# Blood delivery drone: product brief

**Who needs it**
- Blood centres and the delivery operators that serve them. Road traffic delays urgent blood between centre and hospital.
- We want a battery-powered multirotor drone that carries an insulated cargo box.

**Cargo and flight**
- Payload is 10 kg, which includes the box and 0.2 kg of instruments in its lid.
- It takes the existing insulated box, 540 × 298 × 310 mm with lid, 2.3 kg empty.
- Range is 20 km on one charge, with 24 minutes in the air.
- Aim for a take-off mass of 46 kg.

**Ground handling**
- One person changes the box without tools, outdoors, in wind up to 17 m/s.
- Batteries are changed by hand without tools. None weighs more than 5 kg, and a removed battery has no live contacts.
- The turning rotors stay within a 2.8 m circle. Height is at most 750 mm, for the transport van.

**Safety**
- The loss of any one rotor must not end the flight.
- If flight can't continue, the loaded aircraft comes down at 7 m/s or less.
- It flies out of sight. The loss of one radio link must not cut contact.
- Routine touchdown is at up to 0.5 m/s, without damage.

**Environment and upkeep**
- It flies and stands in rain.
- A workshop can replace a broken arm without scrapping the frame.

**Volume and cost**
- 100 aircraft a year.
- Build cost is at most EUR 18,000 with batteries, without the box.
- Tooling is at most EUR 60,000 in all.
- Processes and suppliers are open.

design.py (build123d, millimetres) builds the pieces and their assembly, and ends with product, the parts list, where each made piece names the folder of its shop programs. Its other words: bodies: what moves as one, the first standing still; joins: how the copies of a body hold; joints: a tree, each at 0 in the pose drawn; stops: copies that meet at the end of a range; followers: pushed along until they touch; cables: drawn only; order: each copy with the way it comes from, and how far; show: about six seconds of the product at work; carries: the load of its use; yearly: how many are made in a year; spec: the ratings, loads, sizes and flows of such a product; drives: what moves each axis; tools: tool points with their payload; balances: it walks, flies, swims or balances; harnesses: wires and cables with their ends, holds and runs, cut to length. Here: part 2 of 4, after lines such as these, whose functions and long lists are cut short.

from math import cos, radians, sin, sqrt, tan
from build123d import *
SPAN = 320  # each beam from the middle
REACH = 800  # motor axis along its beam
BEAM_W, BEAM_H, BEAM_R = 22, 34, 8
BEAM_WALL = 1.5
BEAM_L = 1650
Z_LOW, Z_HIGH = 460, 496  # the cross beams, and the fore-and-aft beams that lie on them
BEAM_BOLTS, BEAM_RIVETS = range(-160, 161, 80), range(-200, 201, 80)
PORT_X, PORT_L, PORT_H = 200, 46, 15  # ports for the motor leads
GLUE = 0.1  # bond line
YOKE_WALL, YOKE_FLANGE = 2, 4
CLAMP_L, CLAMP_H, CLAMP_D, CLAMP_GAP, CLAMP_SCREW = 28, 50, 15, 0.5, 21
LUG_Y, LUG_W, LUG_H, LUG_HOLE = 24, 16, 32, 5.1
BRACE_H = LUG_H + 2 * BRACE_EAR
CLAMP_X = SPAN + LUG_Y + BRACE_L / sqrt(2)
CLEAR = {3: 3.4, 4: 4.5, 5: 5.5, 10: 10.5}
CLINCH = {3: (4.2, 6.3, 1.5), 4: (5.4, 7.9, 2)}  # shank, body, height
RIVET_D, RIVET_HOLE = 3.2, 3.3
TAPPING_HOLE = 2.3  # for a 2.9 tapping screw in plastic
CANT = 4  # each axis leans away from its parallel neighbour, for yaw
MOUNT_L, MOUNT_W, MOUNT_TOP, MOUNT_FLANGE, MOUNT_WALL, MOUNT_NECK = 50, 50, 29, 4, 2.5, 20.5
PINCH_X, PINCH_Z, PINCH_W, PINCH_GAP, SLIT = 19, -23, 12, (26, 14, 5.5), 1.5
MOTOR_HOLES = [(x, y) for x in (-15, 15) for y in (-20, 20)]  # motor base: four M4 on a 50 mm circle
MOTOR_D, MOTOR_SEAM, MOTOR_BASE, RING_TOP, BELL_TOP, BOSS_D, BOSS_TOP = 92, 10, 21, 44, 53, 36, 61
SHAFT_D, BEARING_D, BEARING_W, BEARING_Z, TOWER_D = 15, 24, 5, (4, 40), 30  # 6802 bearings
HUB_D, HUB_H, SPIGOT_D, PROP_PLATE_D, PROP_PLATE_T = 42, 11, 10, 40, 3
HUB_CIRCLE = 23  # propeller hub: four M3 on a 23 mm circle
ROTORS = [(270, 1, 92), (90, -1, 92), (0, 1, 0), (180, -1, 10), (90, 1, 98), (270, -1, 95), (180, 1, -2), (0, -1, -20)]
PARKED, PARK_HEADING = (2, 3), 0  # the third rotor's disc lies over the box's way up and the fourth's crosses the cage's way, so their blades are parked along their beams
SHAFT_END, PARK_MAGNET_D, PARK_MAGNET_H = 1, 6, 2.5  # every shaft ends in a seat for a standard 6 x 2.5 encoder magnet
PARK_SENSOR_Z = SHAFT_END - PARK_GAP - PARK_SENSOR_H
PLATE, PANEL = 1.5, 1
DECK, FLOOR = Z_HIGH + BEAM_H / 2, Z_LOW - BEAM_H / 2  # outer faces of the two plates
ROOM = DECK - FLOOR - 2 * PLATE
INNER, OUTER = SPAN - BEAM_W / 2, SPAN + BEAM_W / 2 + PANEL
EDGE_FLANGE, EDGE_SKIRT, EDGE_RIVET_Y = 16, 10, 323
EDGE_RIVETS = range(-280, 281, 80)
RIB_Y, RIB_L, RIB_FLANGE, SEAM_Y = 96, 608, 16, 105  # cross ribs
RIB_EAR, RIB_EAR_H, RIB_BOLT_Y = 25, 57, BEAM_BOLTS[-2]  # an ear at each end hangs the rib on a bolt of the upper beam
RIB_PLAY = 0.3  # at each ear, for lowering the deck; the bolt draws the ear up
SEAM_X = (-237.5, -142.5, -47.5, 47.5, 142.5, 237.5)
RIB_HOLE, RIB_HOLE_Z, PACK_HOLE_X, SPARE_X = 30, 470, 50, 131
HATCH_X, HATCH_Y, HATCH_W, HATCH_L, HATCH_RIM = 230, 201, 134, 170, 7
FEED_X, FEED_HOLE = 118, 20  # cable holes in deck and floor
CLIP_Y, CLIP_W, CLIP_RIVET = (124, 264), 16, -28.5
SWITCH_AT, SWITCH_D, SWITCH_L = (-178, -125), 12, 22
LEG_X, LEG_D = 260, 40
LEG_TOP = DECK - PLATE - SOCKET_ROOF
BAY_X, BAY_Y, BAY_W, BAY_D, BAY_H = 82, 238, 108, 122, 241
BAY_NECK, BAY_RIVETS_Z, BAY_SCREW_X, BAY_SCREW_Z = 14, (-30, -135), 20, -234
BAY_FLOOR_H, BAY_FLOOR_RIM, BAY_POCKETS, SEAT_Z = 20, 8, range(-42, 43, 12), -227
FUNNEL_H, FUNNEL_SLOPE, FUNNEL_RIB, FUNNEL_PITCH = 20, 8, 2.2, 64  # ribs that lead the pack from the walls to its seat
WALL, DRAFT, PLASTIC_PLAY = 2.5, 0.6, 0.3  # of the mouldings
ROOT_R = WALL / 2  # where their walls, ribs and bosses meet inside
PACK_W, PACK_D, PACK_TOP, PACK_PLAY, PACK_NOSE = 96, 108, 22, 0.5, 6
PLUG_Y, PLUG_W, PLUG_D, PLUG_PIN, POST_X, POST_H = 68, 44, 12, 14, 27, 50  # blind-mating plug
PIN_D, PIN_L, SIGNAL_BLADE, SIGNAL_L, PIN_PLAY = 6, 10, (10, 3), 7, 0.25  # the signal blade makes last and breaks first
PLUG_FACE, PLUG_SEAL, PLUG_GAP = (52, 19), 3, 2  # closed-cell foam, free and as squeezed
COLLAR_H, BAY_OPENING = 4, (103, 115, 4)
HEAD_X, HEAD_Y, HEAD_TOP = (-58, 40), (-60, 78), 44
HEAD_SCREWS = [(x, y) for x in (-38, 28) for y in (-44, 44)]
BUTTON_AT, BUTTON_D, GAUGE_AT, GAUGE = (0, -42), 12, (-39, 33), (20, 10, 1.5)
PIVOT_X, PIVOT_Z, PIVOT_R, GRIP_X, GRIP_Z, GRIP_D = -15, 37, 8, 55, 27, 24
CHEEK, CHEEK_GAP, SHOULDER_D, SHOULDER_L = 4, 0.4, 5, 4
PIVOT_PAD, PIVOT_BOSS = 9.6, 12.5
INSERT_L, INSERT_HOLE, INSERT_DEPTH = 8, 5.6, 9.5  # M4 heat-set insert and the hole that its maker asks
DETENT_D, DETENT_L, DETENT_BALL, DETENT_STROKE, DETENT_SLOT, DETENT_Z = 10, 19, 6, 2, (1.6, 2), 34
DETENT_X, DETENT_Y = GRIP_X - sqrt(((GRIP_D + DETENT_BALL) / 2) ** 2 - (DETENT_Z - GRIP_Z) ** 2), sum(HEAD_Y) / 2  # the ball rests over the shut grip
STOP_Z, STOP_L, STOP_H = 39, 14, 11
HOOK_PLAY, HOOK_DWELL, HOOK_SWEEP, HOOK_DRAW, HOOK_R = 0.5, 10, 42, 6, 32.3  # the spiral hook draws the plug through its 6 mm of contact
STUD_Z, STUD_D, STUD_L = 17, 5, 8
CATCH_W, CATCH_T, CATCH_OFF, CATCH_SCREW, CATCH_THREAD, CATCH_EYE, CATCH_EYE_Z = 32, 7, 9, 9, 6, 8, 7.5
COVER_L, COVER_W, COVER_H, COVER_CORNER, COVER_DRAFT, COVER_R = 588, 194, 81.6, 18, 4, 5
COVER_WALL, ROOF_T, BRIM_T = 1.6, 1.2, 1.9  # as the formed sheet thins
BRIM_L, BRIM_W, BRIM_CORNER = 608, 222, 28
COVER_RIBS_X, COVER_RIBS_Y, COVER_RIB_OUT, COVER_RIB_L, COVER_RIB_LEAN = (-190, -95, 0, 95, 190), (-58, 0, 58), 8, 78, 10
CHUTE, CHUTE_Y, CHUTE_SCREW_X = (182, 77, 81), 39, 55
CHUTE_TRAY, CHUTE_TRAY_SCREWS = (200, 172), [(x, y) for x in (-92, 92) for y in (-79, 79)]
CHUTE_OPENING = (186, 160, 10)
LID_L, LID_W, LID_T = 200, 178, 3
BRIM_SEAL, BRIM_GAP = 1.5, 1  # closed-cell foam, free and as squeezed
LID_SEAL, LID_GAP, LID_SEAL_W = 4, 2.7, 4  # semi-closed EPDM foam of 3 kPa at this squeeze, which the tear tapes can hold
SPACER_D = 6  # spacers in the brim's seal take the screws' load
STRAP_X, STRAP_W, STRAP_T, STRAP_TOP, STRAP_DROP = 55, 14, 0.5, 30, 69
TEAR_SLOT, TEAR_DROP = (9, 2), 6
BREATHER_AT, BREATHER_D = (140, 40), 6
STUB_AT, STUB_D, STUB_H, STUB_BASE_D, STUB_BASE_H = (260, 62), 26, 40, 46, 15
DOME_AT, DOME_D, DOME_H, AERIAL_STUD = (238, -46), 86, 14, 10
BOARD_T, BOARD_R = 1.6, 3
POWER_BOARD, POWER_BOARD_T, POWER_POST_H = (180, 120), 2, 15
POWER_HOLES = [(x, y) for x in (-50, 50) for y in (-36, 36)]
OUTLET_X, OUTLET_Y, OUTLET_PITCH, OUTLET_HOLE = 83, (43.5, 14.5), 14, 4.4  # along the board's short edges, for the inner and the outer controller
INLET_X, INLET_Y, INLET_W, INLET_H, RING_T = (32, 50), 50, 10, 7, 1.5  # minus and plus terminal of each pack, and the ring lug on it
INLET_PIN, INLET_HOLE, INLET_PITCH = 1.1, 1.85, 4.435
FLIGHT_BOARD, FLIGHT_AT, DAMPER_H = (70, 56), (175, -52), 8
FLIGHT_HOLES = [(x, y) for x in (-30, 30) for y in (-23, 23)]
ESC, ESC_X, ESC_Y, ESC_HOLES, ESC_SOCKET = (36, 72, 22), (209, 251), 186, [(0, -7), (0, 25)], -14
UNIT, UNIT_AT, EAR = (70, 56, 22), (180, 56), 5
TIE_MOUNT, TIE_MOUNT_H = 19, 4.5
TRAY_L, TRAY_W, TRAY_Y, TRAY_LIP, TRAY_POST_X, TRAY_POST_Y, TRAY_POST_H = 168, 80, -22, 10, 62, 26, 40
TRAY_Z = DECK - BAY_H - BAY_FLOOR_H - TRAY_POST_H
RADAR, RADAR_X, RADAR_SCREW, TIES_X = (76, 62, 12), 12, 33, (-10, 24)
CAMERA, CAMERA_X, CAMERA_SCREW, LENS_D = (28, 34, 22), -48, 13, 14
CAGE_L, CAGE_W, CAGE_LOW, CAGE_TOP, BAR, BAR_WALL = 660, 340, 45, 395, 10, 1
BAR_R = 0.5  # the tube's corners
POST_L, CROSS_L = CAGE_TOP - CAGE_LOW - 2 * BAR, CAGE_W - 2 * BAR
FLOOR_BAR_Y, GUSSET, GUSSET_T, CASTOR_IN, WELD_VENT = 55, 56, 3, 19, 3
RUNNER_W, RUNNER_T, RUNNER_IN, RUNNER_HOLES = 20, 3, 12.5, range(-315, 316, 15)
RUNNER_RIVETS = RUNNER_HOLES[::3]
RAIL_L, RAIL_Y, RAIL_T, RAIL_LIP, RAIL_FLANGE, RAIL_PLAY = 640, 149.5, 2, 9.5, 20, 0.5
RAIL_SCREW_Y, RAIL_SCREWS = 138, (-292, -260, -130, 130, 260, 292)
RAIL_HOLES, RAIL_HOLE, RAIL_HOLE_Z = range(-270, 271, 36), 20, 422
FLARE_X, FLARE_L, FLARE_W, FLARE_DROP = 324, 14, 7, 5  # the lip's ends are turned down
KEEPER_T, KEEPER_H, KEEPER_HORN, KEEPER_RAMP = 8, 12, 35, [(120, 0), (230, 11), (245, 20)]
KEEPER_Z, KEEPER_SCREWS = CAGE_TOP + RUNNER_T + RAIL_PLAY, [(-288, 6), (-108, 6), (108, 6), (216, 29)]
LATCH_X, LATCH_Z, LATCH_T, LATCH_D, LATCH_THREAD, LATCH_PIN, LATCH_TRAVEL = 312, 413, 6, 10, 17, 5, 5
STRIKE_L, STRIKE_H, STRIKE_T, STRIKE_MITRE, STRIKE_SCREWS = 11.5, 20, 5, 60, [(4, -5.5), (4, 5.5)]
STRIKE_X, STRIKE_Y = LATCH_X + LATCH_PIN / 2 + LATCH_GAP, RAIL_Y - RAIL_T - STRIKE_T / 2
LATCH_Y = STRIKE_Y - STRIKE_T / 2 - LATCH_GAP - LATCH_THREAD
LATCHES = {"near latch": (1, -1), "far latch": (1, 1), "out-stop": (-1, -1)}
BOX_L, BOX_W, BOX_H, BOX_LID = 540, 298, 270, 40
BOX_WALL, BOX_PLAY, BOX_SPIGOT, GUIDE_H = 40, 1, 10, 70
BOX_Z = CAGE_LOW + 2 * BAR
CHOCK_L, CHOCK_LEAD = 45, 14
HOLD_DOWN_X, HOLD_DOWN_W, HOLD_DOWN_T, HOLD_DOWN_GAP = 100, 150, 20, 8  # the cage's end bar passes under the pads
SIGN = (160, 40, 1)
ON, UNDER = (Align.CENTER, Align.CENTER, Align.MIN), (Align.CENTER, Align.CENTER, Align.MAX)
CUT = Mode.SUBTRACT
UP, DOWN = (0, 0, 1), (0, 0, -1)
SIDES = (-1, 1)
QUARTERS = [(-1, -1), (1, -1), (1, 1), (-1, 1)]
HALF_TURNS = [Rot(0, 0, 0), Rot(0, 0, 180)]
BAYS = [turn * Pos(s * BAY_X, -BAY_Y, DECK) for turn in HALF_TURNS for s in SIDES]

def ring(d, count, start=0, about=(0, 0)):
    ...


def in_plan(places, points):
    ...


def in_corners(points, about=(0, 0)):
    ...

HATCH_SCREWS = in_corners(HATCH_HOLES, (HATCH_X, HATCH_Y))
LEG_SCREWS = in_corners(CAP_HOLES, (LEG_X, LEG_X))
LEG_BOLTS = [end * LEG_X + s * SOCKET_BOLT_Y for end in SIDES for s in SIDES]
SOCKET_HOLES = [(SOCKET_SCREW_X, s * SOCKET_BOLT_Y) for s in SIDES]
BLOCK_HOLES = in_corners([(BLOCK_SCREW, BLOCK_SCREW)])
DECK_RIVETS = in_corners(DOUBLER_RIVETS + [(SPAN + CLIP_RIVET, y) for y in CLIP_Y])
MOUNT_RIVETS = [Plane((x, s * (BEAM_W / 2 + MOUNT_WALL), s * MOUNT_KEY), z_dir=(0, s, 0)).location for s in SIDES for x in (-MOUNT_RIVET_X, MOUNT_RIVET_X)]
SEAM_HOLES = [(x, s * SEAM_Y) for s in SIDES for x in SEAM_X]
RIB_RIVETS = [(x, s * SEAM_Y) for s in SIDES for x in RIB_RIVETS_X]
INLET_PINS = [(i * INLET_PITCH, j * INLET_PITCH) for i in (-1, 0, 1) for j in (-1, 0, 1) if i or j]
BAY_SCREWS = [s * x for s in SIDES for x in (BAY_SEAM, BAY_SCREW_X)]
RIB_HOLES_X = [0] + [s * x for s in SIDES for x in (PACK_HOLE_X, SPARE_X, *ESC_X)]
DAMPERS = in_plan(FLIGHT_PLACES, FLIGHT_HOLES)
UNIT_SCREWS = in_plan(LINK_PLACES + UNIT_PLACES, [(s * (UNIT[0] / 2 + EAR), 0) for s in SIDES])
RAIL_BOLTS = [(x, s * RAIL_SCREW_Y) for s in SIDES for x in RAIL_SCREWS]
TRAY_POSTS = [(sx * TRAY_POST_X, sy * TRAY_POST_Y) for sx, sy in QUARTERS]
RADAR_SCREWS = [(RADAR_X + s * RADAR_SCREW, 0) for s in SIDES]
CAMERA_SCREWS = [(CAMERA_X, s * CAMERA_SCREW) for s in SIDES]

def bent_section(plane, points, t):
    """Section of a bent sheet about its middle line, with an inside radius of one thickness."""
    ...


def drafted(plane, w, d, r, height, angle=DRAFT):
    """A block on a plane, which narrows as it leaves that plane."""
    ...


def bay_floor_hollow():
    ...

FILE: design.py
def make_bay_floor():
    """Drawn from the lower edge of the bay's walls, where its mould parts."""
    w, d, seat = PACK_W + 2 * (PACK_PLAY + WALL), PACK_D + 2 * (PACK_PLAY + WALL), SEAT_Z + BAY_H
    parting, hollow = Plane((0, 0, 0), (1, 0, 0), DOWN), bay_floor_hollow()
    tub, flange = drafted(parting, w, BAY_D, 3, BAY_FLOOR_H), drafted(parting, BAY_W, BAY_D, 3, WALL)
    pockets = [drafted(Plane((x, s * BAY_D / 2, -BAY_FLOOR_H / 2), (1, 0, 0), (0, -s, 0)), 10.2, BAY_FLOOR_H - 2 * WALL, 1, (BAY_D - d) / 2, 2) for s in SIDES for x in BAY_POCKETS]
    with BuildPart() as floor:
        add(tub)
        add(flange)
        with BuildSketch():
            RectangleRounded(w, d, 5.5)
        extrude(amount=seat + BAY_FLOOR_RIM, taper=DRAFT)
        with BuildSketch():  # pads for the screws
            with Locations([(x, 0) for x in BAY_SCREWS]):
                Rectangle(7, BAY_D - 4 * PANEL)
        extrude(amount=seat - 2, taper=DRAFT)
        with BuildSketch():  # guide ribs, which slope from the rim out to the walls
            with GridLocations(0, FUNNEL_PITCH, 1, 2):
                Rectangle(BAY_W - 2 * PANEL - 2 * PLASTIC_PLAY, FUNNEL_RIB)
            with GridLocations(FUNNEL_PITCH, 0, 2, 1):
                Rectangle(FUNNEL_RIB, BAY_D - 4 * PANEL - 2 * PLASTIC_PLAY)
        extrude(amount=seat + BAY_FLOOR_RIM + FUNNEL_H, taper=DRAFT)
        add([hollow, *pockets], mode=CUT)
        extrude(hollow.faces().sort_by(Axis.Z)[-1], FUNNEL_H, taper=-FUNNEL_SLOPE, mode=CUT)
        with BuildSketch(Plane.XZ.offset(BAY_D / 2 - 10), Plane.XZ.offset(-BAY_D / 2)):
            with Locations([(x, BAY_SCREW_Z + BAY_H) for x in BAY_SCREWS]):
                Circle(TAPPING_HOLE / 2)
        extrude(amount=10, mode=CUT)
        with BuildSketch(Plane.XY.offset(-BAY_FLOOR_H)):
            with Locations([(sx * (BAY_X - TRAY_POST_X), TRAY_Y + sy * TRAY_POST_Y) for sx, sy in QUARTERS]):
                Circle(CLEAR[3] / 2)
            with Locations((0, TRAY_Y), (0, 29)):
                RectangleRounded(72, 34, 6)  # air and rain pass
        extrude(amount=WALL, mode=CUT)
    return floor.part


def make_bay_collar():
    with BuildPart() as collar:
        with BuildSketch():
            with Locations((0, 8)):
                RectangleRounded(BAY_W + 8, BAY_D + 26, 5)
        extrude(amount=COLLAR_H)
        with BuildSketch():
            RectangleRounded(BAY_OPENING[0] - 2 * PLASTIC_PLAY, BAY_OPENING[1] - 2 * PLASTIC_PLAY, BAY_OPENING[2])
        extrude(amount=-5)
        with BuildSketch():
            RectangleRounded(PACK_W + 2 * PACK_PLAY, PACK_D + 2 * PACK_PLAY, 3)
        extrude(amount=10, both=True, mode=CUT)
        chamfer(collar.faces().sort_by(Axis.Z)[-1].inner_wires()[0].edges(), 1)
        with BuildSketch():
            with Locations((0, PLUG_Y)):
                RectangleRounded(PLUG_W + 2 * PACK_PLAY, PLUG_D + 2 * PACK_PLAY, 2)
        extrude(amount=COLLAR_H, mode=CUT)
        for x, width, height in ((-45.5, 14, 19), (24, 20, 8)):  # guide horns
            with BuildSketch(Plane.YZ.offset(x)):
                Polygon((-66, COLLAR_H), (-56, COLLAR_H), (-56, height), (-60, height), align=None)
            extrude(amount=width / 2, both=True)
    return collar.part


def make_catch():
    with BuildPart() as catch:
        with BuildSketch(Plane.XZ) as side:
            Polygon((-CATCH_W / 2, 0), (CATCH_W / 2, 0), (CATCH_W / 2, 6), (0, STUD_Z + 9), (-CATCH_W / 2, 6), align=None)
            fillet(side.vertices().filter_by(lambda v: v.Y > 1), 6)
            with Locations((0, CATCH_EYE_Z)):
                Circle(CATCH_EYE / 2, mode=CUT)
        extrude(amount=CATCH_T / 2, both=True)
        with BuildSketch(Plane.XZ.offset(-CATCH_T / 2)):
            with Locations((0, STUD_Z)):
                Circle(STUD_D / 2)
        extrude(amount=-STUD_L)
        with GridLocations(2 * CATCH_SCREW, 0, 2, 1):
            Cylinder(1.5, CATCH_THREAD, align=ON, mode=CUT)
            Cylinder(1.25, CATCH_THREAD + 1.5, align=ON, mode=CUT)
    return catch.part


def plug_contacts(plane, play):
    """The room round the two power pins and the signal blade."""
    with BuildSketch(plane) as contacts:
        with GridLocations(2 * PLUG_PIN, 0, 2, 1):
            Circle(PIN_D / 2 + play)
        Rectangle(*[side + 2 * play for side in SIGNAL_BLADE])
    return contacts.sketch


def make_battery_pack():
    face = Plane((0, PLUG_Y, COLLAR_H + PLUG_GAP))
    with BuildPart() as pack:
        with BuildSketch(Plane.XY.offset(SEAT_Z + PACK_NOSE)) as case:
            RectangleRounded(PACK_W, PACK_D, 4)
        extrude(amount=PACK_TOP - SEAT_Z - PACK_NOSE)
        extrude(case.sketch, -PACK_NOSE, taper=30)  # lead-in
        with Locations((HEAD_X[1] + 10, 0, 8)):
            Box(20, PACK_D, PACK_TOP, align=ON, mode=CUT)  # room for the grip
        with BuildSketch(face):
            with Locations((0, PLUG_FACE[1] / 2)):
                Rectangle(PLUG_FACE[0], PLUG_Y, align=(Align.CENTER, Align.MAX))
        extrude(amount=PACK_TOP - face.origin.Z)
        with Locations(face):
            with GridLocations(2 * PLUG_PIN, 0, 2, 1):
                Cylinder(PIN_D / 2, PIN_L, align=UNDER)
        chamfer(pack.edges(Select.LAST).group_by(Axis.Z)[0], 1)
        with Locations(face):
            Box(*SIGNAL_BLADE, SIGNAL_L, align=UNDER)
        chamfer(pack.edges(Select.LAST).group_by(Axis.Z)[0], 1)
        with Locations([(x, y, PACK_TOP) for x, y in HEAD_SCREWS]):
            Hole(1.5, 8)
    return pack.part


def make_pack_button():
    """The pack's own sealed power button, which stands up through the head."""
    with BuildPart() as button:
        Cylinder(BUTTON_D / 2, HEAD_TOP - PACK_TOP, align=ON)
        fillet(button.edges().group_by(Axis.Z)[-1], 1)
    return button.part


def make_pack_gauge():
    """The pack's own charge display, which stands behind the head's window."""
    (wide, high, _), (_, middle) = GAUGE, GAUGE_AT
    with BuildPart() as gauge:
        Box(wide + 2, 6, middle + high / 2 + 1 - PACK_TOP, align=(Align.CENTER, Align.MIN, Align.MIN))
        with BuildSketch(Plane.XZ):
            with Locations((0, middle - PACK_TOP)):
                with GridLocations(4.5, 0, 4, 1):
                    Rectangle(3, 6)  # lamps
        extrude(amount=-0.4, mode=CUT)
    return gauge.part


def make_pack_socket():
    """Drawn on its two posts."""
    height = DECK + COLLAR_H - FLOOR - PLATE - POST_H
    with BuildPart() as socket:
        with BuildSketch():
            RectangleRounded(PLUG_W, PLUG_D, 2)
        extrude(amount=height)
        chamfer(socket.edges().group_by(Axis.Z)[-1], 1)
        with BuildSketch():
            SlotCenterToCenter(2 * POST_X, 9)
            with GridLocations(2 * POST_X, 0, 2, 1):
                Circle(CLEAR[3] / 2, mode=CUT)
        extrude(amount=3)
        extrude(plug_contacts(Plane.XY.offset(height), PIN_PLAY), -PIN_L, mode=CUT)
        with BuildSketch(Plane.XZ):
            with Locations((0, height - PIN_L)):
                with GridLocations(PLUG_PIN, 0, 3, 1):
                    Circle(1.25)
        extrude(amount=PLUG_D, mode=CUT)  # each well drains into the bay
    return socket.part


def make_socket_seal():
    """Lies over the socket and the gap round it, and seals each contact by itself under the pack's plug."""
    with BuildPart() as seal:
        with BuildSketch():
            RectangleRounded(*PLUG_FACE, 2)
        extrude(amount=PLUG_SEAL)
        extrude(plug_contacts(Plane.XY, 2 * PIN_PLAY), PLUG_SEAL, mode=CUT)
    return seal.part


def make_pack_head(detent_hole=DETENT_D):
    (x0, x1), (y0, y1) = HEAD_X, HEAD_Y
    middle, height = ((x0 + x1) / 2, (y0 + y1) / 2), HEAD_TOP - PACK_TOP
    with BuildPart() as head:
        with BuildSketch(Plane.XY.offset(PACK_TOP)):
            with Locations(middle):
                RectangleRounded(x1 - x0, y1 - y0, 7)
        extrude(amount=height, taper=2 * DRAFT)
        fillet(head.edges().group_by(Axis.Z)[-1], 1.8)
        with BuildSketch(Plane.XY.offset(PACK_TOP)):
            with Locations(middle):
                RectangleRounded(x1 - x0 - 2 * WALL, y1 - y0 - 2 * WALL, 7 - WALL)
        extrude(amount=height - WALL, taper=2 * DRAFT, mode=CUT)
        fillet(head.edges(Select.LAST).group_by(Axis.Z)[-1], ROOT_R)
        for y, s in zip(HEAD_Y, SIDES):
            with BuildSketch(Plane.XY.offset(HEAD_TOP - WALL)):
                with Locations((PIVOT_X, y - s * 6)):
                    Rectangle(PIVOT_BOSS, 10)
            extrude(amount=PIVOT_Z - PIVOT_BOSS / 2 + WALL - HEAD_TOP, taper=DRAFT)  # boss for the pivot's insert
            pivot = Plane((PIVOT_X, y, PIVOT_Z), z_dir=(0, -s, 0))
            for d, depth, mode in ((PIVOT_PAD, 1, Mode.ADD), (INSERT_HOLE, INSERT_DEPTH, CUT)):
                with BuildSketch(pivot):
                    Circle(d / 2)
                extrude(amount=depth, mode=mode)
            with BuildSketch(Plane.XY.offset(STOP_Z)):
                with Locations((PIVOT_X - PIVOT_R - STOP_L / 2, y + 0.3 * s)):
                    Rectangle(STOP_L, 4.4)
            extrude(amount=STOP_H, taper=DRAFT)  # the raised handle stops on this
        with BuildSketch(Plane.XY.offset(HEAD_TOP - WALL)):
            with Locations((x1 - 7, DETENT_Y)):
                Rectangle(12, DETENT_D + 2 * WALL)
        extrude(amount=DETENT_Z - DETENT_D / 2 - HEAD_TOP, taper=DRAFT)  # boss for the detent
        with BuildSketch(Plane.YZ.offset(x1)):
            with Locations((DETENT_Y, DETENT_Z)):
                Circle(detent_hole / 2)
        extrude(amount=-DETENT_L, mode=CUT)
        for z, d, top, mode in ((PACK_TOP, 10, HEAD_TOP - WALL, Mode.ADD), (PACK_TOP + 3, 6.4, HEAD_TOP, CUT)):
            with BuildSketch(Plane.XY.offset(z)):
                with Locations(HEAD_SCREWS):
                    Circle(d / 2)
            extrude(amount=top - z, taper=-DRAFT, mode=mode)
        ceiling = head.faces().filter_by(Plane.XY).sort_by_distance((*middle, HEAD_TOP - WALL))[0]
        fillet([edge for boss in ceiling.inner_wires() for edge in boss.edges()], ROOT_R)
        with Locations([(x, y, PACK_TOP + 3) for x, y in HEAD_SCREWS]):
            Hole(CLEAR[3] / 2, 3)
        with BuildSketch(Plane.XY.offset(HEAD_TOP)):
            with Locations((-37, 14)):
                RectangleRounded(30, 36, 2)  # plinth for the type plate
            with Locations(BUTTON_AT):
                Circle(BUTTON_D / 2 + WALL)  # a rim guards the button
        extrude(amount=0.6)
        with Locations(BUTTON_AT):
            Hole(BUTTON_D / 2 + PLASTIC_PLAY)
        with BuildSketch(Plane.XY.offset(HEAD_TOP)):
            with Locations((31, 0)):
                RectangleRounded(8, 70, 2)  # finger dip beside the grip
        extrude(amount=-0.6, mode=CUT)
        with BuildSketch(Plane.XZ.offset(-y0)):
            with Locations(GAUGE_AT):
                RectangleRounded(*GAUGE)  # window for the charge gauge
        extrude(amount=-2 * WALL, mode=CUT)
    return head.part


def between_cheeks():
    """The room inside the handle; it widens above and below the parting of its mould."""
    (y0, y1), reach = HEAD_Y, 50
    gaps = [(CHEEK_GAP + abs(z) * tan(radians(DRAFT)), GRIP_Z + z) for z in (-reach, 0, reach)]
    with BuildPart() as room:
        with BuildSketch(Plane.YZ):
            Polygon(*[(y1 + gap, z) for gap, z in gaps], *[(y0 - gap, z) for gap, z in reversed(gaps)], align=None)
        extrude(amount=2 * reach, both=True)
    return room.part


def handle_cheek():
    """Drawn lying on the head's side. Its spiral hook passes under the stud of a catch, draws the pack home, and ends in a dwell."""
    r, out, stop = GRIP_D / 2, CHEEK_GAP + CHEEK, PIVOT_X + STUD_D / 2
    jaw = PIVOT_Z - STUD_Z + STUD_D / 2 + HOOK_PLAY
    swung = lambda radius, angle: (PIVOT_X - radius * sin(radians(angle)), PIVOT_Z - radius * cos(radians(angle)))
    dwell, mouth, tip, heel = swung(jaw / cos(radians(HOOK_DWELL)), HOOK_DWELL), swung(jaw + HOOK_DRAW, HOOK_SWEEP), swung(HOOK_R, HOOK_SWEEP), swung(HOOK_R, -7)
    with BuildPart() as cheek:
        with BuildSketch() as side:
            with BuildLine():
                Polyline(heel, (GRIP_X - 22, STUD_Z - 7), (GRIP_X + 2, GRIP_Z - r + 0.5), (GRIP_X + 1, GRIP_Z + r - 0.4), (PIVOT_X + 20, PIVOT_Z + PIVOT_R),
                         (PIVOT_X - PIVOT_R - 1, PIVOT_Z + PIVOT_R), (PIVOT_X - 7, STUD_Z + 5.5), (stop, STUD_Z + 3.5), (stop, PIVOT_Z - jaw), dwell)
                ThreePointArc(dwell, swung(jaw + HOOK_DRAW / 2, (HOOK_DWELL + HOOK_SWEEP) / 2), mouth)
                Line(mouth, tip)
                ThreePointArc(tip, swung(HOOK_R, 0), heel)
            make_face()
            fillet(side.vertices().group_by(Axis.Y)[-1].sort_by(Axis.X)[0], PIVOT_R)
            fillet(side.vertices().sort_by(Axis.X)[:2] + side.vertices().filter_by(lambda v: abs(v.X - stop) < 0.01), 1)
        extrude(amount=out, taper=DRAFT)
        with Locations((PIVOT_X, PIVOT_Z, out)):
            CounterBoreHole((SHOULDER_D + PLASTIC_PLAY) / 2, 5, out - SHOULDER_L)
    return cheek.part


def make_pack_handle():
    """Drawn shut."""
    (y0, y1), cheek, room = HEAD_Y, handle_cheek(), between_cheeks()
    middle, half, r = (y0 + y1) / 2, (y1 - y0) / 2, GRIP_D / 2
    rim = half + CHEEK_GAP + CHEEK
    with BuildPart() as handle:
        with Locations(Plane.XZ.offset(-y0)):
            add(cheek)
        add(room, mode=CUT)
        mirror(about=Plane.XZ.offset(-middle))
        for outline, mode in (([(r, 0), (r, half), (r - 0.1, rim), (0, rim)], Mode.ADD), ([(r - WALL - 0.8, 0), (r - WALL + 0.6, rim), (0, rim)], CUT)):
            with BuildSketch(Plane((GRIP_X, middle, GRIP_Z))):
                Polygon(*outline, *[(x, -y) for x, y in reversed(outline[1:])], align=None)
            revolve(axis=Axis((GRIP_X, 0, GRIP_Z), (0, 1, 0)), mode=mode)
    return handle.part


# ================================================================ Cover, parachutes and antennas
def cover_form(inset=0, roof=0):
    """The hood with its ribs, as a solid: the outside at inset 0, the forming tool's side at one wall."""
    with BuildPart() as form:
        with BuildSketch() as plan:
            Rectangle(COVER_L - 2 * inset, COVER_W - 2 * inset)
            chamfer(plan.vertices(), COVER_CORNER - inset * (2 - sqrt(2)))
        extrude(amount=COVER_H - roof, taper=COVER_DRAFT)
        fillet(form.edges().filter_by(lambda e: e.center().Z > 1), COVER_R - inset)
        feet = [Plane((x, s * COVER_W / 2, 0), (0, s, 0), UP) for s in SIDES for x in COVER_RIBS_X] + [Plane((s * COVER_L / 2, y, 0), (s, 0, 0), UP) for s in SIDES for y in COVER_RIBS_Y]
        for foot in feet:
            with BuildSketch(foot) as rib:
                Polygon((-8, -9.5), (COVER_RIB_OUT, -3), (COVER_RIB_OUT, 3), (-8, 9.5), align=None)
                fillet(rib.vertices(), 2.5)
                if inset:
                    offset(amount=-inset)
            extrude(amount=COVER_RIB_L, dir=Vector(UP) - foot.x_dir * tan(radians(COVER_RIB_LEAN)))
    return form.part


def make_cover():
    with BuildPart() as cover:
        add(cover_form())
        with BuildSketch() as brim:
            Rectangle(BRIM_L, BRIM_W)
            chamfer(brim.vertices(), BRIM_CORNER)
        extrude(amount=BRIM_T)
        fillet(cover.faces().filter_by(Axis.Z).sort_by(Axis.Z)[1].inner_wires()[0].edges(), 2)
        add(cover_form(COVER_WALL, ROOF_T), mode=CUT)
        with BuildSketch():
            RectangleRounded(*CHUTE_OPENING)
            with Locations(in_plan(HALF_TURNS, [STUB_AT, DOME_AT])):
                Circle(CLEAR[AERIAL_STUD] / 2)
            with Locations(SEAM_HOLES + in_corners([BREATHER_AT])):
                Circle(CLEAR[3] / 2)
        extrude(amount=COVER_H, mode=CUT)
    return cover.part


def make_cover_seal():
    with BuildPart() as seal:
        for size, corner, mode in (((BRIM_L, BRIM_W), BRIM_CORNER, Mode.ADD), ((COVER_L - 2, COVER_W - 2), COVER_CORNER, CUT)):
            with BuildSketch() as plan:
                Rectangle(*size)
                chamfer(plan.vertices(), corner)
            extrude(amount=BRIM_SEAL, mode=mode)
        with Locations(SEAM_HOLES):
            Hole(SPACER_D / 2)
    return seal.part


def make_lid_seal():
    with BuildPart() as seal:
        with BuildSketch():
            for by, mode in ((LID_SEAL_W, Mode.ADD), (0, CUT)):
                RectangleRounded(CHUTE_OPENING[0] + 2 * by, CHUTE_OPENING[1] + 2 * by, CHUTE_OPENING[2] + by, mode=mode)
        extrude(amount=LID_SEAL)
    return seal.part


def make_parachute_tray():
    with BuildPart() as tray:
        with BuildSketch():
            RectangleRounded(*CHUTE_TRAY, 6)
            with Locations(CHUTE_TRAY_SCREWS):
                Circle(CLEAR[3] / 2, mode=CUT)
            with GridLocations(2 * CHUTE_SCREW_X, 2 * CHUTE_Y, 2, 2):
                Circle(CLEAR[4] / 2, mode=CUT)
        extrude(amount=PLATE)
    return tray.part


def make_parachute():
    with BuildPart() as chute:
        with BuildSketch():
            RectangleRounded(*CHUTE[:2], 10)
        extrude(amount=CHUTE[2])
        chamfer(chute.edges().group_by(Axis.Z)[-1], 3)
        with GridLocations(2 * CHUTE_SCREW_X, 0, 2, 1):
            Cylinder(2, 8, align=ON, mode=CUT)
    return chute.part


def make_parachute_lid():
    with BuildPart() as lid:
        with BuildSketch():
            RectangleRounded(LID_L, LID_W, 8)
        extrude(amount=LID_T)
    return lid.part


def make_lid_strap():
    """Drawn at the lid's edge. Self-adhesive cloth tape; the two necks beside its slot tear at 25 N together when a parachute fires."""
    t = STRAP_T / 2
    knee = t / cos(radians(COVER_DRAFT)) - t * tan(radians(COVER_DRAFT))
    with BuildPart() as strap:
        extrude(bent_section(Plane.YZ, [(-STRAP_TOP, t), (knee, t), (knee + STRAP_DROP * tan(radians(COVER_DRAFT)), t - STRAP_DROP)], STRAP_T), STRAP_W / 2, both=True)
        with BuildSketch(Plane((0, knee + TEAR_DROP * tan(radians(COVER_DRAFT)), t - TEAR_DROP), (1, 0, 0), (0, 1, tan(radians(COVER_DRAFT))))):
            SlotOverall(*TEAR_SLOT)
        extrude(amount=STRAP_T, both=True, mode=CUT)
    return strap.part


def make_breather():
    """Lets the air's pressure in to the barometers."""
    with BuildPart() as breather:
        Cylinder(BREATHER_D / 2, 1.5, align=ON)
        fillet(breather.edges().group_by(Axis.Z)[-1], 1)
        Cylinder(CLEAR[3] / 2 - GLUE, 4, align=UNDER)
        Hole(0.75)
    return breather.part


def make_antenna_base():
    with BuildPart() as base:
        Cone(STUB_BASE_D / 2, STUB_BASE_D / 2 - 1, STUB_BASE_H, align=ON)
        fillet(base.edges().group_by(Axis.Z)[-1], 3)
        with BuildSketch():
            Circle(STUB_BASE_D / 2 - 3)
            Circle(8, mode=CUT)
        extrude(amount=STUB_BASE_H - 3, mode=CUT)
        Hole(CLEAR[AERIAL_STUD] / 2)
    return base.part


def make_stub_antenna():
    with BuildPart() as stub:
        Cone(STUB_D / 2 + 0.5, STUB_D / 2 - 0.5, STUB_H, align=ON)
        fillet(stub.edges().group_by(Axis.Z)[-1], 3)
        Cylinder(AERIAL_STUD / 2, STUB_BASE_H + AERIAL_STUD, align=UNDER)
    return stub.part


def make_satellite_antenna():
    with BuildPart() as dome:
        with BuildSketch(Plane.XZ) as half:
            Polygon((0, 0), (DOME_D / 2 - 4, 0), (DOME_D / 2 - 4, 3), (DOME_D / 2, 3), (DOME_D / 2 - 1, DOME_H - 3), (DOME_D / 4, DOME_H), (0, DOME_H), align=None)
            fillet(half.vertices().filter_by(lambda v: abs(v.Y - DOME_H + 3) < 0.1), 4)
        revolve(axis=Axis.Z)
        Cylinder(AERIAL_STUD / 2, AERIAL_STUD, align=UNDER)
    return dome.part


# ================================================================ Electronics
def bare_board(size, thickness, holes):
    with BuildPart() as board:
        with BuildSketch():
            RectangleRounded(*size, BOARD_R)
            with Locations(holes):
                Circle(1.6, mode=CUT)
        extrude(amount=thickness)
    return board.part


def make_power_board():
    with BuildPart() as board:
        add(bare_board(POWER_BOARD, POWER_BOARD_T, POWER_HOLES))
        with Locations(in_corners([(OUTLET_X, y + s * OUTLET_PITCH / 2) for y in OUTLET_Y for s in SIDES])):
            Hole(OUTLET_HOLE / 2)
        with Locations([pin for x in INLET_X for pin in in_corners(INLET_PINS, (x, INLET_Y))]):
            Hole(INLET_HOLE / 2)
        with Locations(in_corners([(x, INLET_Y) for x in INLET_X])):
            Hole(2.6)
    return board.part


def make_pack_terminal():
    with BuildPart() as terminal:
        Box(INLET_W, INLET_W, INLET_H, align=ON)
        Hole(2.5)
        with Locations(INLET_PINS):
            Box(INLET_PIN, INLET_PIN, POWER_BOARD_T + 0.5, align=UNDER)
    return terminal.part


def make_flight_board():
    return bare_board(FLIGHT_BOARD, BOARD_T, FLIGHT_HOLES)


def make_motor_controller():
    """Its base is screwed down on heat paste; the floor plate, open to the air below, is its heat sink."""
    with BuildPart() as esc:
        with BuildSketch():
            RectangleRounded(*ESC[:2], 3)
        extrude(amount=ESC[2])
        chamfer(esc.edges().group_by(Axis.Z)[-1], 1)
        with Locations(ESC_HOLES):
            Cylinder(1.5, 6, align=ON, mode=CUT)
    return esc.part

def make_cased_unit(size):
    with BuildPart() as unit:
        with BuildSketch():
            RectangleRounded(*size[:2], 4)
        extrude(amount=size[2])
        chamfer(unit.edges().group_by(Axis.Z)[-1], 1.5)
        with BuildSketch():
            SlotCenterToCenter(size[0] + 2 * EAR, 2 * EAR)
            with GridLocations(size[0] + 2 * EAR, 0, 2, 1):
                Circle(CLEAR[3] / 2, mode=CUT)
        extrude(amount=PLATE)
    return unit.part


def make_damper():
    with BuildPart() as damper:
        Cylinder(4, DAMPER_H, align=ON)
        Cylinder(1.5, 5, align=UNDER)
        with Locations((0, 0, DAMPER_H)):
            Hole(1.5, 5.5)
    return damper.part


def make_switch_body():
    with BuildPart() as body:
        Cylinder(10, 4, align=ON)
        Cylinder(SWITCH_D / 2, SWITCH_L, align=UNDER)
        Cylinder(3, 12, align=ON)
    return body.part


def make_switch_knob():
    with BuildPart() as knob:
        with Locations((0, 0, 4.2)):
            Cylinder(10, 11, align=ON)
            Box(19, 6, 19, align=ON)
            Cylinder(3.05, 8, align=ON, mode=CUT)
        fillet(knob.edges().group_by(Axis.Z)[-1], 2)
    return knob.part


def make_sensor_tray():
    y, t = (TRAY_W - PLATE) / 2, PLATE / 2
    with BuildPart() as tray:
        with BuildSketch() as plan:
            Rectangle(TRAY_L, TRAY_W - 10)
            chamfer(plan.vertices(), 10)
        extrude(amount=-PLATE)
        extrude(bent_section(Plane.YZ, [(-y, -TRAY_LIP), (-y, -t), (y, -t), (y, -TRAY_LIP)], PLATE), TRAY_L / 2 - 14, both=True)
        with BuildSketch():
            with Locations(TRAY_POSTS + RADAR_SCREWS + CAMERA_SCREWS):
                Circle(CLEAR[3] / 2)
            with Locations((CAMERA_X, 0)):
                Circle(LENS_D / 2 + 0.5)
            with Locations((RADAR_X, 0)):
                RectangleRounded(54, 50, 4)  # the radar looks through here
        extrude(amount=-PLATE, mode=CUT)
    return tray.part


def make_radar(size):
    with BuildPart() as radar:
        with BuildSketch():
            RectangleRounded(*size[:2], 4)
        extrude(amount=size[2])
        with GridLocations(2 * RADAR_SCREW, 0, 2, 1):
            Cylinder(1.5, 6, align=ON, mode=CUT)
    return radar.part


def make_landing_camera():
    with BuildPart() as camera:
        with BuildSketch():
            RectangleRounded(*CAMERA[:2], 3)
        extrude(amount=CAMERA[2])
        Cylinder(LENS_D / 2, 12, align=UNDER)
        with GridLocations(0, 2 * CAMERA_SCREW, 1, 2):
            Cylinder(1.5, 6, align=ON, mode=CUT)
    return camera.part


def make_radar_tie():
    half = [(TRAY_W / 2, -TRAY_LIP), (TRAY_W / 2, 0), (RADAR[1] / 2, RADAR[2])]
    loop = half + [(-y, z) for y, z in reversed(half)]
    with BuildPart() as tie:
        with BuildSketch(Plane.YZ):
            Polygon(*loop, align=None)
            offset(amount=1.2)
            with Locations((-TRAY_W / 2 - 3, -TRAY_LIP + 2)):
                Rectangle(5, 6)
            Polygon(*loop, align=None, mode=CUT)
        extrude(amount=2.4, both=True)
    return tie.part


# ================================================================ Cargo
def make_cargo_rail():
    """Drawn from the web's outer face and the floor's underside; the runner rides on the lip."""
    t, lip = RAIL_T / 2, CAGE_TOP - FLOOR - RAIL_T / 2
    flares = [(-FLARE_X - FLARE_L, lip - FLARE_DROP), (-FLARE_X, lip), (FLARE_X, lip), (FLARE_X + FLARE_L, lip - FLARE_DROP)]
    screws = [(x, KEEPER_Z + z) for x, z in KEEPER_SCREWS] + [(STRIKE_X + x, LATCH_Z + z) for x, z in STRIKE_SCREWS]
    with BuildPart() as rail:
        extrude(bent_section(Plane.YZ, [(-RAIL_FLANGE, -t), (-t, -t), (-t, lip), (RAIL_LIP, lip)], RAIL_T), RAIL_L / 2, both=True)
        extrude(bent_section(Plane.XZ.offset(FLARE_W / 2 - RAIL_LIP), flares, RAIL_T), FLARE_W / 2, both=True)
        with BuildSketch(Plane.XZ):
            with Locations((0, LATCH_Z - FLOOR)):
                RectangleRounded(2 * OUTER, STRIKE_H, 2)  # tongues that back the strikes
        extrude(amount=RAIL_T)
        with BuildSketch(Plane.XZ):
            with Locations([(x, RAIL_HOLE_Z - FLOOR) for x in RAIL_HOLES]):
                Circle(RAIL_HOLE / 2)
            with Locations([(s * x, z - FLOOR) for s in SIDES for x, z in screws]):
                Circle(CLEAR[3] / 2)
        extrude(amount=RAIL_T, mode=CUT)
        with Locations([(x, RAIL_SCREW_Y - RAIL_Y, 0) for x in RAIL_SCREWS]):
            Hole(CLEAR[4] / 2, RAIL_T)
    return rail.part


def make_rail_keeper():
    """Holds the runner down on the lip. Toward the mouth it rises, so that from 520 mm out the cage's outer castors roll on the ground."""
    (knee, _), _, (tip, _) = KEEPER_RAMP
    with BuildPart() as keeper:
        with BuildSketch():
            Polygon((-RAIL_L / 2, 0), *KEEPER_RAMP, (tip, KEEPER_HORN), (tip - KEEPER_HORN, KEEPER_HORN), (knee, KEEPER_H), (-RAIL_L / 2, KEEPER_H), align=None)
            with Locations(KEEPER_SCREWS):
                Circle(TAPPING_HOLE / 2, mode=CUT)
        extrude(amount=KEEPER_T / 2, both=True)
    return keeper.part


def make_latch_strike():
    """Drawn from its catching face. A plunger rides up the 30 degree ramp and snaps in behind it."""
    t = STRIKE_T / 2
    run = t * tan(radians(STRIKE_MITRE))
    with BuildPart() as strike:
        with BuildSketch():
            Polygon((0, -t), (STRIKE_L + run, -t), (STRIKE_L - run, t), (0, t), align=None)
        extrude(amount=STRIKE_H / 2, both=True)
        with BuildSketch(Plane.XZ):
            with Locations(STRIKE_SCREWS):
                Circle(1.5)
        extrude(amount=t, both=True, mode=CUT)
    return strike.part


def cage_tube(length):
    with BuildPart() as tube:
        with BuildSketch(Plane.YZ):
            RectangleRounded(BAR, BAR, BAR_R)
            Rectangle(BAR - 2 * BAR_WALL, BAR - 2 * BAR_WALL, mode=CUT)
        extrude(amount=length / 2, both=True)
    return tube.part


def make_cage_long_bar():
    return cage_tube(CAGE_L)


def vented_tube(length):
    with BuildPart() as tube:
        add(cage_tube(length))
        with Locations((0, 0, BAR / 2)):
            Hole(WELD_VENT / 2, BAR_WALL)  # lets the air out while both ends are welded
    return tube.part


def make_cage_post():
    return vented_tube(POST_L)


def make_cage_cross_bar():
    return vented_tube(CROSS_L)


def make_cage_top_bar():
    with BuildPart() as bar:
        add(cage_tube(CAGE_L))
        with Locations([(x, 0, BAR / 2) for x in RUNNER_RIVETS]):
            Hole(RIVET_HOLE / 2, BAR_WALL)
    return bar.part


def make_cage_gusset():
    """Drawn from the cage's outer corner, with a notch for the post."""
    with BuildPart() as gusset:
        with BuildSketch():
            Polygon((BAR, BAR), (BAR, 4), (GUSSET, 4), (GUSSET, BAR + 2), (BAR + 2, GUSSET), (4, GUSSET), (4, BAR), align=None)
            with Locations((CASTOR_IN, CASTOR_IN)):
                Circle(CLEAR[4] / 2, mode=CUT)
        extrude(amount=GUSSET_T)
    return gusset.part


def make_cage_runner():
    """Drawn on its bar's middle line; the nose leads it into the rail, and the ear at the other end butts on the rail."""
    with BuildPart() as runner:
        with BuildSketch():
            with Locations((0, RUNNER_W / 2 - RUNNER_IN)):
                RectangleRounded(CAGE_L, RUNNER_W, 3)
            with Locations((-CAGE_L / 2, -RUNNER_IN)):
                Polygon((0, 0), (12, 0), (0, 5), align=None, mode=CUT)
            with Locations(((CAGE_L + RAIL_L) / 4, -RUNNER_IN)):
                RectangleRounded((CAGE_L - RAIL_L) / 2, 14, 2)
            with Locations([(x, 0) for x in RUNNER_RIVETS]):
                Circle(RIVET_HOLE / 2, mode=CUT)
            with Locations([(x, 0) for x in RUNNER_HOLES if x not in RUNNER_RIVETS]):
                Circle(3, mode=CUT)
        extrude(amount=RUNNER_T / 2, both=True)
    return runner.part


def make_box_guide():
    """Drawn on a post's inner face; it leads the box down to the middle of the cage."""
    thick = CAGE_W / 2 - BAR - BOX_W / 2 - BOX_PLAY
    with BuildPart() as guide:
        with BuildSketch():
            Polygon((0, 0), (thick, 0), (thick, GUIDE_H / 2), (2, GUIDE_H), (0, GUIDE_H), align=None)
        extrude(amount=BAR / 2, both=True)
    return guide.part


def make_box_chock():
    """Drawn from the foot of its inner edge; it leads the box down lengthwise."""
    with BuildPart() as chock:
        with BuildSketch() as side:
            Polygon((0, 0), (CHOCK_L, 0), (CHOCK_LEAD + 6, GUIDE_H), (CHOCK_LEAD, GUIDE_H), (0, GUIDE_H / 2), align=None)
            fillet(side.vertices().filter_by(lambda v: v.Y > 1), 3)
            with Locations((0.4 * CHOCK_L, GUIDE_H / 3)):
                Circle(CHOCK_L / 5, mode=CUT)
        extrude(amount=GUSSET_T / 2, both=True)
    return chock.part


def make_box_pad():
    """Hangs under the floor, and keeps the box between its guides in a downdraught."""
    with BuildPart() as pad:
        with BuildSketch():
            Trapezoid(HOLD_DOWN_W, FLOOR - BOX_Z - BOX_H - BOX_LID - HOLD_DOWN_GAP, 75, align=(Align.CENTER, Align.MIN))
        extrude(amount=HOLD_DOWN_T / 2, both=True)
    return pad.part


def make_latch_lug():
    """Drawn about the plunger's axis; its heel stands over the cage's end bar."""
    foot, heel = CAGE_TOP - BAR - LATCH_Z, LATCH_X - CAGE_L / 2 + 4
    with BuildPart() as lug:
        with BuildSketch():
            Circle(10)
            Polygon((-10, 0), (heel, foot), (10, foot), (10, 0), align=None)
            Circle(LATCH_D / 2, mode=CUT)
        extrude(amount=LATCH_T / 2, both=True)
    return lug.part


def make_plunger_body():
    with BuildPart() as body:
        Cylinder(LATCH_D / 2, LATCH_THREAD, align=UNDER)
        chamfer(body.edges().group_by(Axis.Z)[0], 0.6)
        with BuildSketch():
            RegularPolygon(6.5, 6, major_radius=False)
        extrude(amount=6)
        Hole(LATCH_PIN / 2 + 0.03)
    return body.part


def make_plunger_pin():
    tip = -LATCH_THREAD - LATCH_TRAVEL
    with BuildPart() as pin:
        with BuildSketch(Plane.XZ):
            Polygon((0, tip), (LATCH_PIN / 2 - 0.3, tip), (LATCH_PIN / 2, tip + 0.3), (LATCH_PIN / 2, 6.3), (6.5, 6.3), (6.8, 13), (10.5, 18), (9.8, 22), (4.7, 26), (0, 26.3), align=None)
        revolve(axis=Axis.Z)
    return pin.part


def make_cage_castor():
    with BuildPart() as castor:
        Cylinder(7, 8, align=UNDER)
        with Locations((0, 0, -7)):
            Sphere(4.5)
        Cylinder(2, 9, align=ON)
    return castor.part


def make_cage_sign():
    """Drawn on its adhesive back."""
    with BuildPart() as sign:
        with BuildSketch():
            RectangleRounded(*SIGN[:2], 3)
        extrude(amount=SIGN[2])
    return sign.part


def make_cargo_box():
    with BuildPart() as box:
        with BuildSketch():
            RectangleRounded(BOX_L, BOX_W, 22)
        extrude(amount=BOX_H)
        fillet(box.edges().group_by(Axis.Z)[0], 4)
        with BuildSketch(Plane.XY.offset(BOX_WALL)):
            RectangleRounded(BOX_L - 2 * BOX_WALL, BOX_W - 2 * BOX_WALL, 10)
        extrude(amount=BOX_H, mode=CUT)
    return box.part


def make_cargo_box_lid():
    with BuildPart() as lid:
        with BuildSketch():
            RectangleRounded(BOX_L, BOX_W, 22)
        extrude(amount=BOX_LID)
        fillet(lid.edges().group_by(Axis.Z)[-1], 10)
        chamfer(lid.edges().group_by(Axis.Z)[0], 2)
        with BuildSketch():
            RectangleRounded(BOX_L - 2 * BOX_WALL, BOX_W - 2 * BOX_WALL, 10)
            offset(amount=-PLASTIC_PLAY)
        extrude(amount=-BOX_SPIGOT)
    return lid.part


def make_pocket_unit(size):
    with BuildPart() as unit:
        Box(*size, align=ON)
        fillet(unit.edges().filter_by(Axis.Z), 6)
    return unit.part


# ================================================================ Standard parts
def make_button_screw(d, length):
    with BuildPart() as screw:
        with BuildSketch(Plane.XZ):
            with BuildLine():
                Polyline((0.4 * d, 0.55 * d), (0, 0.55 * d), (0, -length), (d / 2, -length), (d / 2, 0), (0.95 * d, 0), (0.95 * d, 0.08 * d))
                RadiusArc((0.95 * d, 0.08 * d), (0.4 * d, 0.55 * d), -d)
            make_face()
        revolve(axis=Axis.Z)
        with BuildSketch(Plane.XY.offset(0.55 * d)):
            RegularPolygon(0.32 * d, 6, major_radius=False)
        extrude(amount=-0.35 * d, mode=CUT)
    return screw.part


def make_cap_screw(d, length):
    with BuildPart() as screw:
        Cylinder(0.75 * d + 0.5, d, align=ON)
        Cylinder(d / 2, length, align=UNDER)
        with BuildSketch(Plane.XY.offset(d)):
            RegularPolygon(0.4 * d, 6, major_radius=False)
        extrude(amount=-0.55 * d, mode=CUT)
    return screw.part


def make_tapping_screw():
    with BuildPart() as screw:
        with BuildSketch(Plane.XZ):
            Polygon((0, -9.5), (0.3, -9.5), (1.45, -7.2), (1.45, 0), (2.75, 0), (2.75, 1.4), (1.8, 2.4), (0, 2.4), align=None)
        revolve(axis=Axis.Z)
        with BuildSketch(Plane.XY.offset(2.4)):
            Rectangle(3, 0.7)
            Rectangle(0.7, 3)
        extrude(amount=-1.3, mode=CUT)
    return screw.part


def make_shoulder_screw():
    with BuildPart() as screw:
        with BuildSketch(Plane.XZ):
            Polygon((0, -8), (2, -8), (2, -2), (1.5, -2), (1.5, 0), (SHOULDER_D / 2, 0), (SHOULDER_D / 2, SHOULDER_L), (4.5, SHOULDER_L), (4.5, SHOULDER_L + 4), (0, SHOULDER_L + 4), align=None)
        revolve(axis=Axis.Z)
        with BuildSketch(Plane.XY.offset(SHOULDER_L + 4)):
            RegularPolygon(1.25, 6, major_radius=False)
        extrude(amount=-2, mode=CUT)
    return screw.part


def make_nut(d, flats, height, collar=0):
    with BuildPart() as nut:
        with BuildSketch():
            RegularPolygon(flats / 2, 6, major_radius=False)
        extrude(amount=height)
        if collar:
            Cylinder(0.47 * flats, height + collar, align=ON)
        Hole(d / 2)
    return nut.part


def make_standoff(length):
    with BuildPart() as standoff:
        with BuildSketch():
            RegularPolygon(2.75, 6, major_radius=False)
        extrude(amount=length)
        with Locations((0, 0, 0), (0, 0, length)):
            Cylinder(1.5, min(16, length), mode=CUT)
    return standoff.part


def make_insert():
    with BuildPart() as insert:  # the knurl is 6.3 across and melts 0.35 a side into the hole's wall; it is left off
        Cylinder(INSERT_HOLE / 2, INSERT_L, align=UNDER)
        Hole(2)
    return insert.part


def make_detent_body():
    r = DETENT_BALL / 2
    lip = 0.12 * r
    with BuildPart() as body:
        Cylinder(DETENT_D / 2, DETENT_L, align=UNDER)
        chamfer(body.edges().filter_by(GeomType.CIRCLE), 0.08 * DETENT_D)
        Hole(sqrt(r ** 2 - (r - DETENT_STROKE - lip) ** 2) + 0.02, lip)  # rolled in, keeps the ball
        with Locations((0, 0, -lip)):
            Cylinder(r + 0.05, 0.6 * DETENT_L, align=UNDER, mode=CUT)  # room for the spring
        with Locations((0, 0, -DETENT_L)):
            Box(2 * DETENT_D, *DETENT_SLOT, align=ON, mode=CUT)
    return body.part


def make_detent_ball():
    with BuildPart() as ball:
        with Locations((0, 0, DETENT_STROKE - DETENT_BALL / 2)):
            Sphere(DETENT_BALL / 2)
    return ball.part


def make_clinch_nut(d):
    shank, body, height = CLINCH[d]
    with BuildPart() as nut:
        Cylinder(body / 2, height, align=ON)
        Cylinder(shank / 2, 0.9, align=UNDER)
        Hole(d / 2)
    return nut.part


def make_blind_rivet(grip):
    r = RIVET_D / 2
    with BuildPart() as rivet:
        with BuildSketch(Plane.XZ):
            Polygon((0, 0.4), (0, -grip - 3.5), (1.7, -grip - 3.5), (2.3, -grip - 1.3), (2.3, -grip), (r, -grip), (r, 0), (3.35, 0), (3.35, 0.45), (2.2, 1.05), (1, 1.3), (1, 0.4), align=None)
        revolve(axis=Axis.Z)
    return rivet.part


def make_grommet(hole, bore, panel):
    with BuildPart() as grommet:
        with Locations((0, 0, 1), (0, 0, -panel - 1)):
            Cylinder(hole / 2 + 2.5, 2)
        fillet(grommet.edges(), 0.8)
        Cylinder(hole / 2, panel, align=UNDER)
        Hole(bore / 2)
        fillet(grommet.edges().filter_by(GeomType.CIRCLE).filter_by(lambda e: abs(e.radius - bore / 2) < 0.01), 0.4)
    return grommet.part


def make_tie_mount():
    with BuildPart() as mount:
        with BuildSketch():
            RectangleRounded(TIE_MOUNT, TIE_MOUNT, 2)
        extrude(amount=1.8)
        Box(9, 6, TIE_MOUNT_H, align=ON)
        with Locations((0, 0, 1.8)):
            Box(5, 6, 1.7, align=ON, mode=CUT)
    return mount.part


def make_port_grommet():
    with BuildPart() as grommet:
        with BuildSketch(Plane.XY, Plane.XY.offset(-BEAM_WALL - 1)):
            SlotOverall(PORT_L + 3, PORT_H + 3)
        extrude(amount=1)
        with BuildSketch():
            SlotOverall(PORT_L, PORT_H)
        extrude(amount=-BEAM_WALL)
        with BuildSketch():
            SlotOverall(PORT_L - 2, PORT_H - 2)
        extrude(amount=5, both=True, mode=CUT)
    return grommet.part


# ================================================================ Where every copy sits
def spot(xyz, way=UP):
    return Plane(origin=xyz, z_dir=way).location


def spots(points, z, way=UP):
    return [spot((x, y, z), way) for x, y in points]


def lying(x, y, turn, z):
    return Pos(x, y, z) * Rot(0, 0, turn)


def each(outer, inner):
    return [a * b for a in outer for b in inner]


def beam_place(turn):
    return Rot(0, 0, turn) * Pos(0, -SPAN, Z_HIGH if turn % 180 else Z_LOW)


TURNS = (0, 90, 180, 270)
BEAMS = [beam_place(turn) for turn in TURNS]
EDGES = [beam_place(turn) * Rot(0, 180 if turn % 180 else 0, 0) for turn in TURNS]
TIPS = [beam_place(turn) * Rot(0, 90 - 90 * end, 0) * Pos(REACH, 0, 0) for turn, end, _ in ROTORS]  # x outward, z toward the motor
MOUNTS = [tip * Rot(CANT * end, 0, 0) * Rot(0, 0, 90 - 90 * end) for tip, (_, end, _) in zip(TIPS, ROTORS)]
MOTORS = [tip * Rot(CANT * end, 0, 0) * Pos(0, 0, MOUNT_TOP) for tip, (_, end, _) in zip(TIPS, ROTORS)]
BELLS = [motor * Rot(0, 0, end * (blade - turn)) for motor, (turn, end, blade) in zip(MOTORS, ROTORS)]
CLAMPS = each(BEAMS, [Pos(s * CLAMP_X, 0, 0) for s in SIDES])
BRACE_PINS = each(CLAMPS, [Pos(0, -LUG_Y, 0)])
KNEE = (SPAN + LUG_Y + CLAMP_X) / 2
RIBS = each(HALF_TURNS, [Pos(0, RIB_Y, FLOOR + PLATE)])
RIB_GROMMETS = [(x, s) for s in (1, -1) for x in RIB_HOLES_X if abs(x) != SPARE_X or (x, s) == (-SPARE_X, -1)]
BAY_FACES = each(BAYS, HALF_TURNS)
PIVOTS = each(BAYS, [spot((PIVOT_X, y, PIVOT_Z), (0, s, 0)) for y, s in zip(HEAD_Y, SIDES)])
TRAYS = each(HALF_TURNS, [Pos(0, TRAY_Y - BAY_Y, TRAY_Z)])
SIGNS = [(1 if tip.position.X > 0 else -1, 1 if tip.position.Y > 0 else -1) for tip in TIPS]
CONTROLLERS = [Pos(sx * ESC_X[turn % 180 > 0], sy * ESC_Y, FLOOR + PLATE) * Rot(0, 0, 90 - 90 * sy) for (sx, sy), (turn, _, _) in zip(SIGNS, ROTORS)]
POWER_Z = FLOOR + PLATE + POWER_POST_H
TERMINALS = [(x * bay.position.X / BAY_X, INLET_Y * bay.position.Y / BAY_Y) for bay in BAYS for x in INLET_X]
BRIM = DECK + BRIM_GAP
ROOF = BRIM + COVER_H
SIDE_Y = (CAGE_W - BAR) / 2
CAGE_CORNERS = [Pos(sx * CAGE_L / 2, sy * CAGE_W / 2, 0) * Rot(0, 0, turn) for (sx, sy), turn in zip(QUARTERS, TURNS)]
CASTORS = in_plan(CAGE_CORNERS, [(CASTOR_IN, CASTOR_IN)])
PLUNGERS = [spot((sx * LATCH_X, sy * LATCH_Y, LATCH_Z), (0, -sy, 0)) for sx, sy in LATCHES.values()]
CROSSINGS = in_corners([(SPAN, SPAN)])
YOKES = [Pos(x, y, z) * turn for z, turn in ((Z_HIGH, Rot(0, 0, 90)), (Z_LOW, Rot(180, 0, 0))) for x, y in CROSSINGS]
LEG_SOCKETS = [Plane((sx * LEG_X, sy * LEG_X, FLOOR + PLATE), (0, sy, 0), UP).location for sx, sy in QUARTERS]
DETENTS = each(BAYS, [spot((DETENT_X + DETENT_BALL / 2 - DETENT_STROKE, DETENT_Y, DETENT_Z), (1, 0, 0))])


def along_beams(row):
    return each(BEAMS, [spot((x, SPAN - OUTER, 0), (0, -1, 0)) for x in row])


AT = {
    "Arm beam": BEAMS,
    "Corner block": spots(CROSSINGS, (Z_LOW + Z_HIGH) / 2),
    "Corner yoke": YOKES,
    "Yoke screw": each(YOKES, spots(BLOCK_HOLES, CLAMP_GAP + YOKE_FLANGE)),
    "Clamp cap": CLAMPS,
    "Clamp saddle": each(CLAMPS, [Rot(0, 0, 180)]),
    "Clamp screw": each(CLAMPS, [spot((0, CLAMP_D, s * CLAMP_SCREW), (0, 1, 0)) for s in SIDES]),
    "Knee brace": [Plane((sx * KNEE, sy * KNEE, (Z_LOW + Z_HIGH) / 2), (-sx, sy, 0), UP).location for sx, sy in QUARTERS],
    "Brace bolt": each(BRACE_PINS, [Pos(0, 0, BRACE_H / 2)]),
    "Brace nut": each(BRACE_PINS, [spot((0, 0, -BRACE_H / 2), DOWN)]),
    "Beam sleeve": each(BEAMS, [spot((x, -BEAM_W / 2, 0), (0, 1, 0)) for x in (*BEAM_BOLTS, *LEG_BOLTS)]),
    "Port grommet": each(BEAMS, [Pos(s * PORT_X, BEAM_W / 2, 0) * Rot(-90, 0, 0) for s in SIDES]),
    "Beam plug": each(TIPS, [Pos(BEAM_L / 2 - REACH, 0, 0)]),
    "Motor mount": MOUNTS,
    "Mount rivet": each(MOUNTS, each([Rot(-CANT, 0, 0)], MOUNT_RIVETS)),
    "Pinch screw": each(MOUNTS, [spot((s * PINCH_X, -PINCH_W / 2, PINCH_Z), (0, -1, 0)) for s in SIDES]),
    "Motor screw": each(MOTORS, spots(MOTOR_HOLES, -MOUNT_FLANGE, DOWN)),
    "Motor base": MOTORS,
    "Motor stator": MOTORS,
    "Motor bearing outer ring": each(MOTORS, [Pos(0, 0, z) for z in BEARING_Z]),
    "Motor bearing inner ring": each(MOTORS, [Pos(0, 0, z) for z in BEARING_Z]),
    "Motor circlip": each(MOTORS, [Pos(0, 0, BEARING_Z[0] - 1)]),
    "Motor magnet ring": BELLS,
    "Motor bell": BELLS,
    "Park magnet": [BELLS[k] * Pos(0, 0, SHAFT_END) for k in PARKED],
    "Park sensor": [MOTORS[k] * Pos(0, 0, PARK_SENSOR_Z) for k in PARKED],
    "Park sensor holder": [MOTORS[k] for k in PARKED],
    "Upper propeller": each(BELLS[0::2], [Pos(0, 0, BOSS_TOP)]),
    "Lower propeller": each(BELLS[1::2], [Pos(0, 0, BOSS_TOP)]),
    "Propeller plate": each(BELLS, [Pos(0, 0, BOSS_TOP + HUB_H)]),
    "Propeller screw": each(BELLS, spots(ring(HUB_CIRCLE, 4, 45), BOSS_TOP + HUB_H + PROP_PLATE_T)),
    "Deck plate": [Pos(0, 0, DECK)],
    "Floor plate": [Pos(0, 0, FLOOR)],
    "Edge panel": EDGES,
    "Edge rivet": each(EDGES, spots([(x, SPAN - EDGE_RIVET_Y) for x in EDGE_RIVETS], DECK - Z_LOW)),
    "Beam bolt": along_beams(BEAM_BOLTS),
    "Leg bolt": along_beams(LEG_BOLTS),
    "Beam rivet": along_beams(BEAM_RIVETS),
    "Floor nut": each(BEAMS[0::2], [spot((x, BEAM_W / 2 + PLATE, 0), (0, 1, 0)) for x in BEAM_BOLTS]) + spots(RAIL_BOLTS, FLOOR + PLATE),
    "Flange nut": each(BEAMS[1::2], [spot((x, BEAM_W / 2 + PLATE, 0), (0, 1, 0)) for x in BEAM_BOLTS if abs(x) != RIB_BOLT_Y]),
    "Deck nut": spots(HATCH_SCREWS + CHUTE_TRAY_SCREWS + DAMPERS + UNIT_SCREWS, DECK - PLATE, DOWN),
    "Cross rib": RIBS,
    "Rib nut": each(RIBS, spots([(x, SEAM_Y - RIB_Y) for x in SEAM_X], ROOM - PANEL, DOWN)),
    "Rib ear nut": each(RIBS, [spot((s * (INNER - PLATE - RIB_PLAY - PANEL), RIB_BOLT_Y - RIB_Y, Z_HIGH - FLOOR - PLATE), (-s, 0, 0)) for s in SIDES]),
    "Rib rivet": spots(RIB_RIVETS, FLOOR, DOWN),
    "Rib grommet": [spot((x, s * RIB_Y, RIB_HOLE_Z), (0, -s, 0)) for x, s in RIB_GROMMETS],
    "Deck grommet": spots([(s * FEED_X, 0) for s in (1, -1)], DECK),
    "Floor grommet": spots([(0, s * BAY_Y) for s in SIDES], FLOOR + PLATE),
    "Hatch": [Pos(sx * HATCH_X, sy * HATCH_Y, DECK + PLATE / 2) * Rot(90 - 90 * sy, 90 - 90 * sx, 0) for sx, sy in QUARTERS],
    "Hatch screw": spots(HATCH_SCREWS, DECK + PLATE),
    "Bridle clip": [Plane((sx * SPAN, sy * y, DECK), (sx, 0, 0), UP).location for sx, sy in QUARTERS for y in CLIP_Y],
    "Corner doubler": [Pos(sx * SPAN, sy * SPAN, DECK + PANEL / 2) * Rot(90 - 90 * sy, 90 - 90 * sx, 0) for sx, sy in QUARTERS],
    "Deck rivet": spots(DECK_RIVETS, DECK + PANEL),
    "Leg socket": LEG_SOCKETS,
    "Leg socket screw": each(LEG_SOCKETS, spots(SOCKET_HOLES, -PLATE, DOWN)),
    "Leg bracket": [Plane((sx * LEG_X, sy * LEG_X, DECK - PLATE), (sx, 0, 0), DOWN).location for sx, sy in QUARTERS],
    "Leg bracket screw": [place for hole, z in zip(SOCKET_HOLES, (DECK, DECK + PANEL)) for place in spots(in_corners([hole], (LEG_X, LEG_X)), z)],
    "Leg screw": spots(LEG_SCREWS, DECK),
    "Leg cap": [Plane((sx * LEG_X, sy * LEG_X, LEG_TOP), (sx, 0, 0), UP).location for sx, sy in QUARTERS],
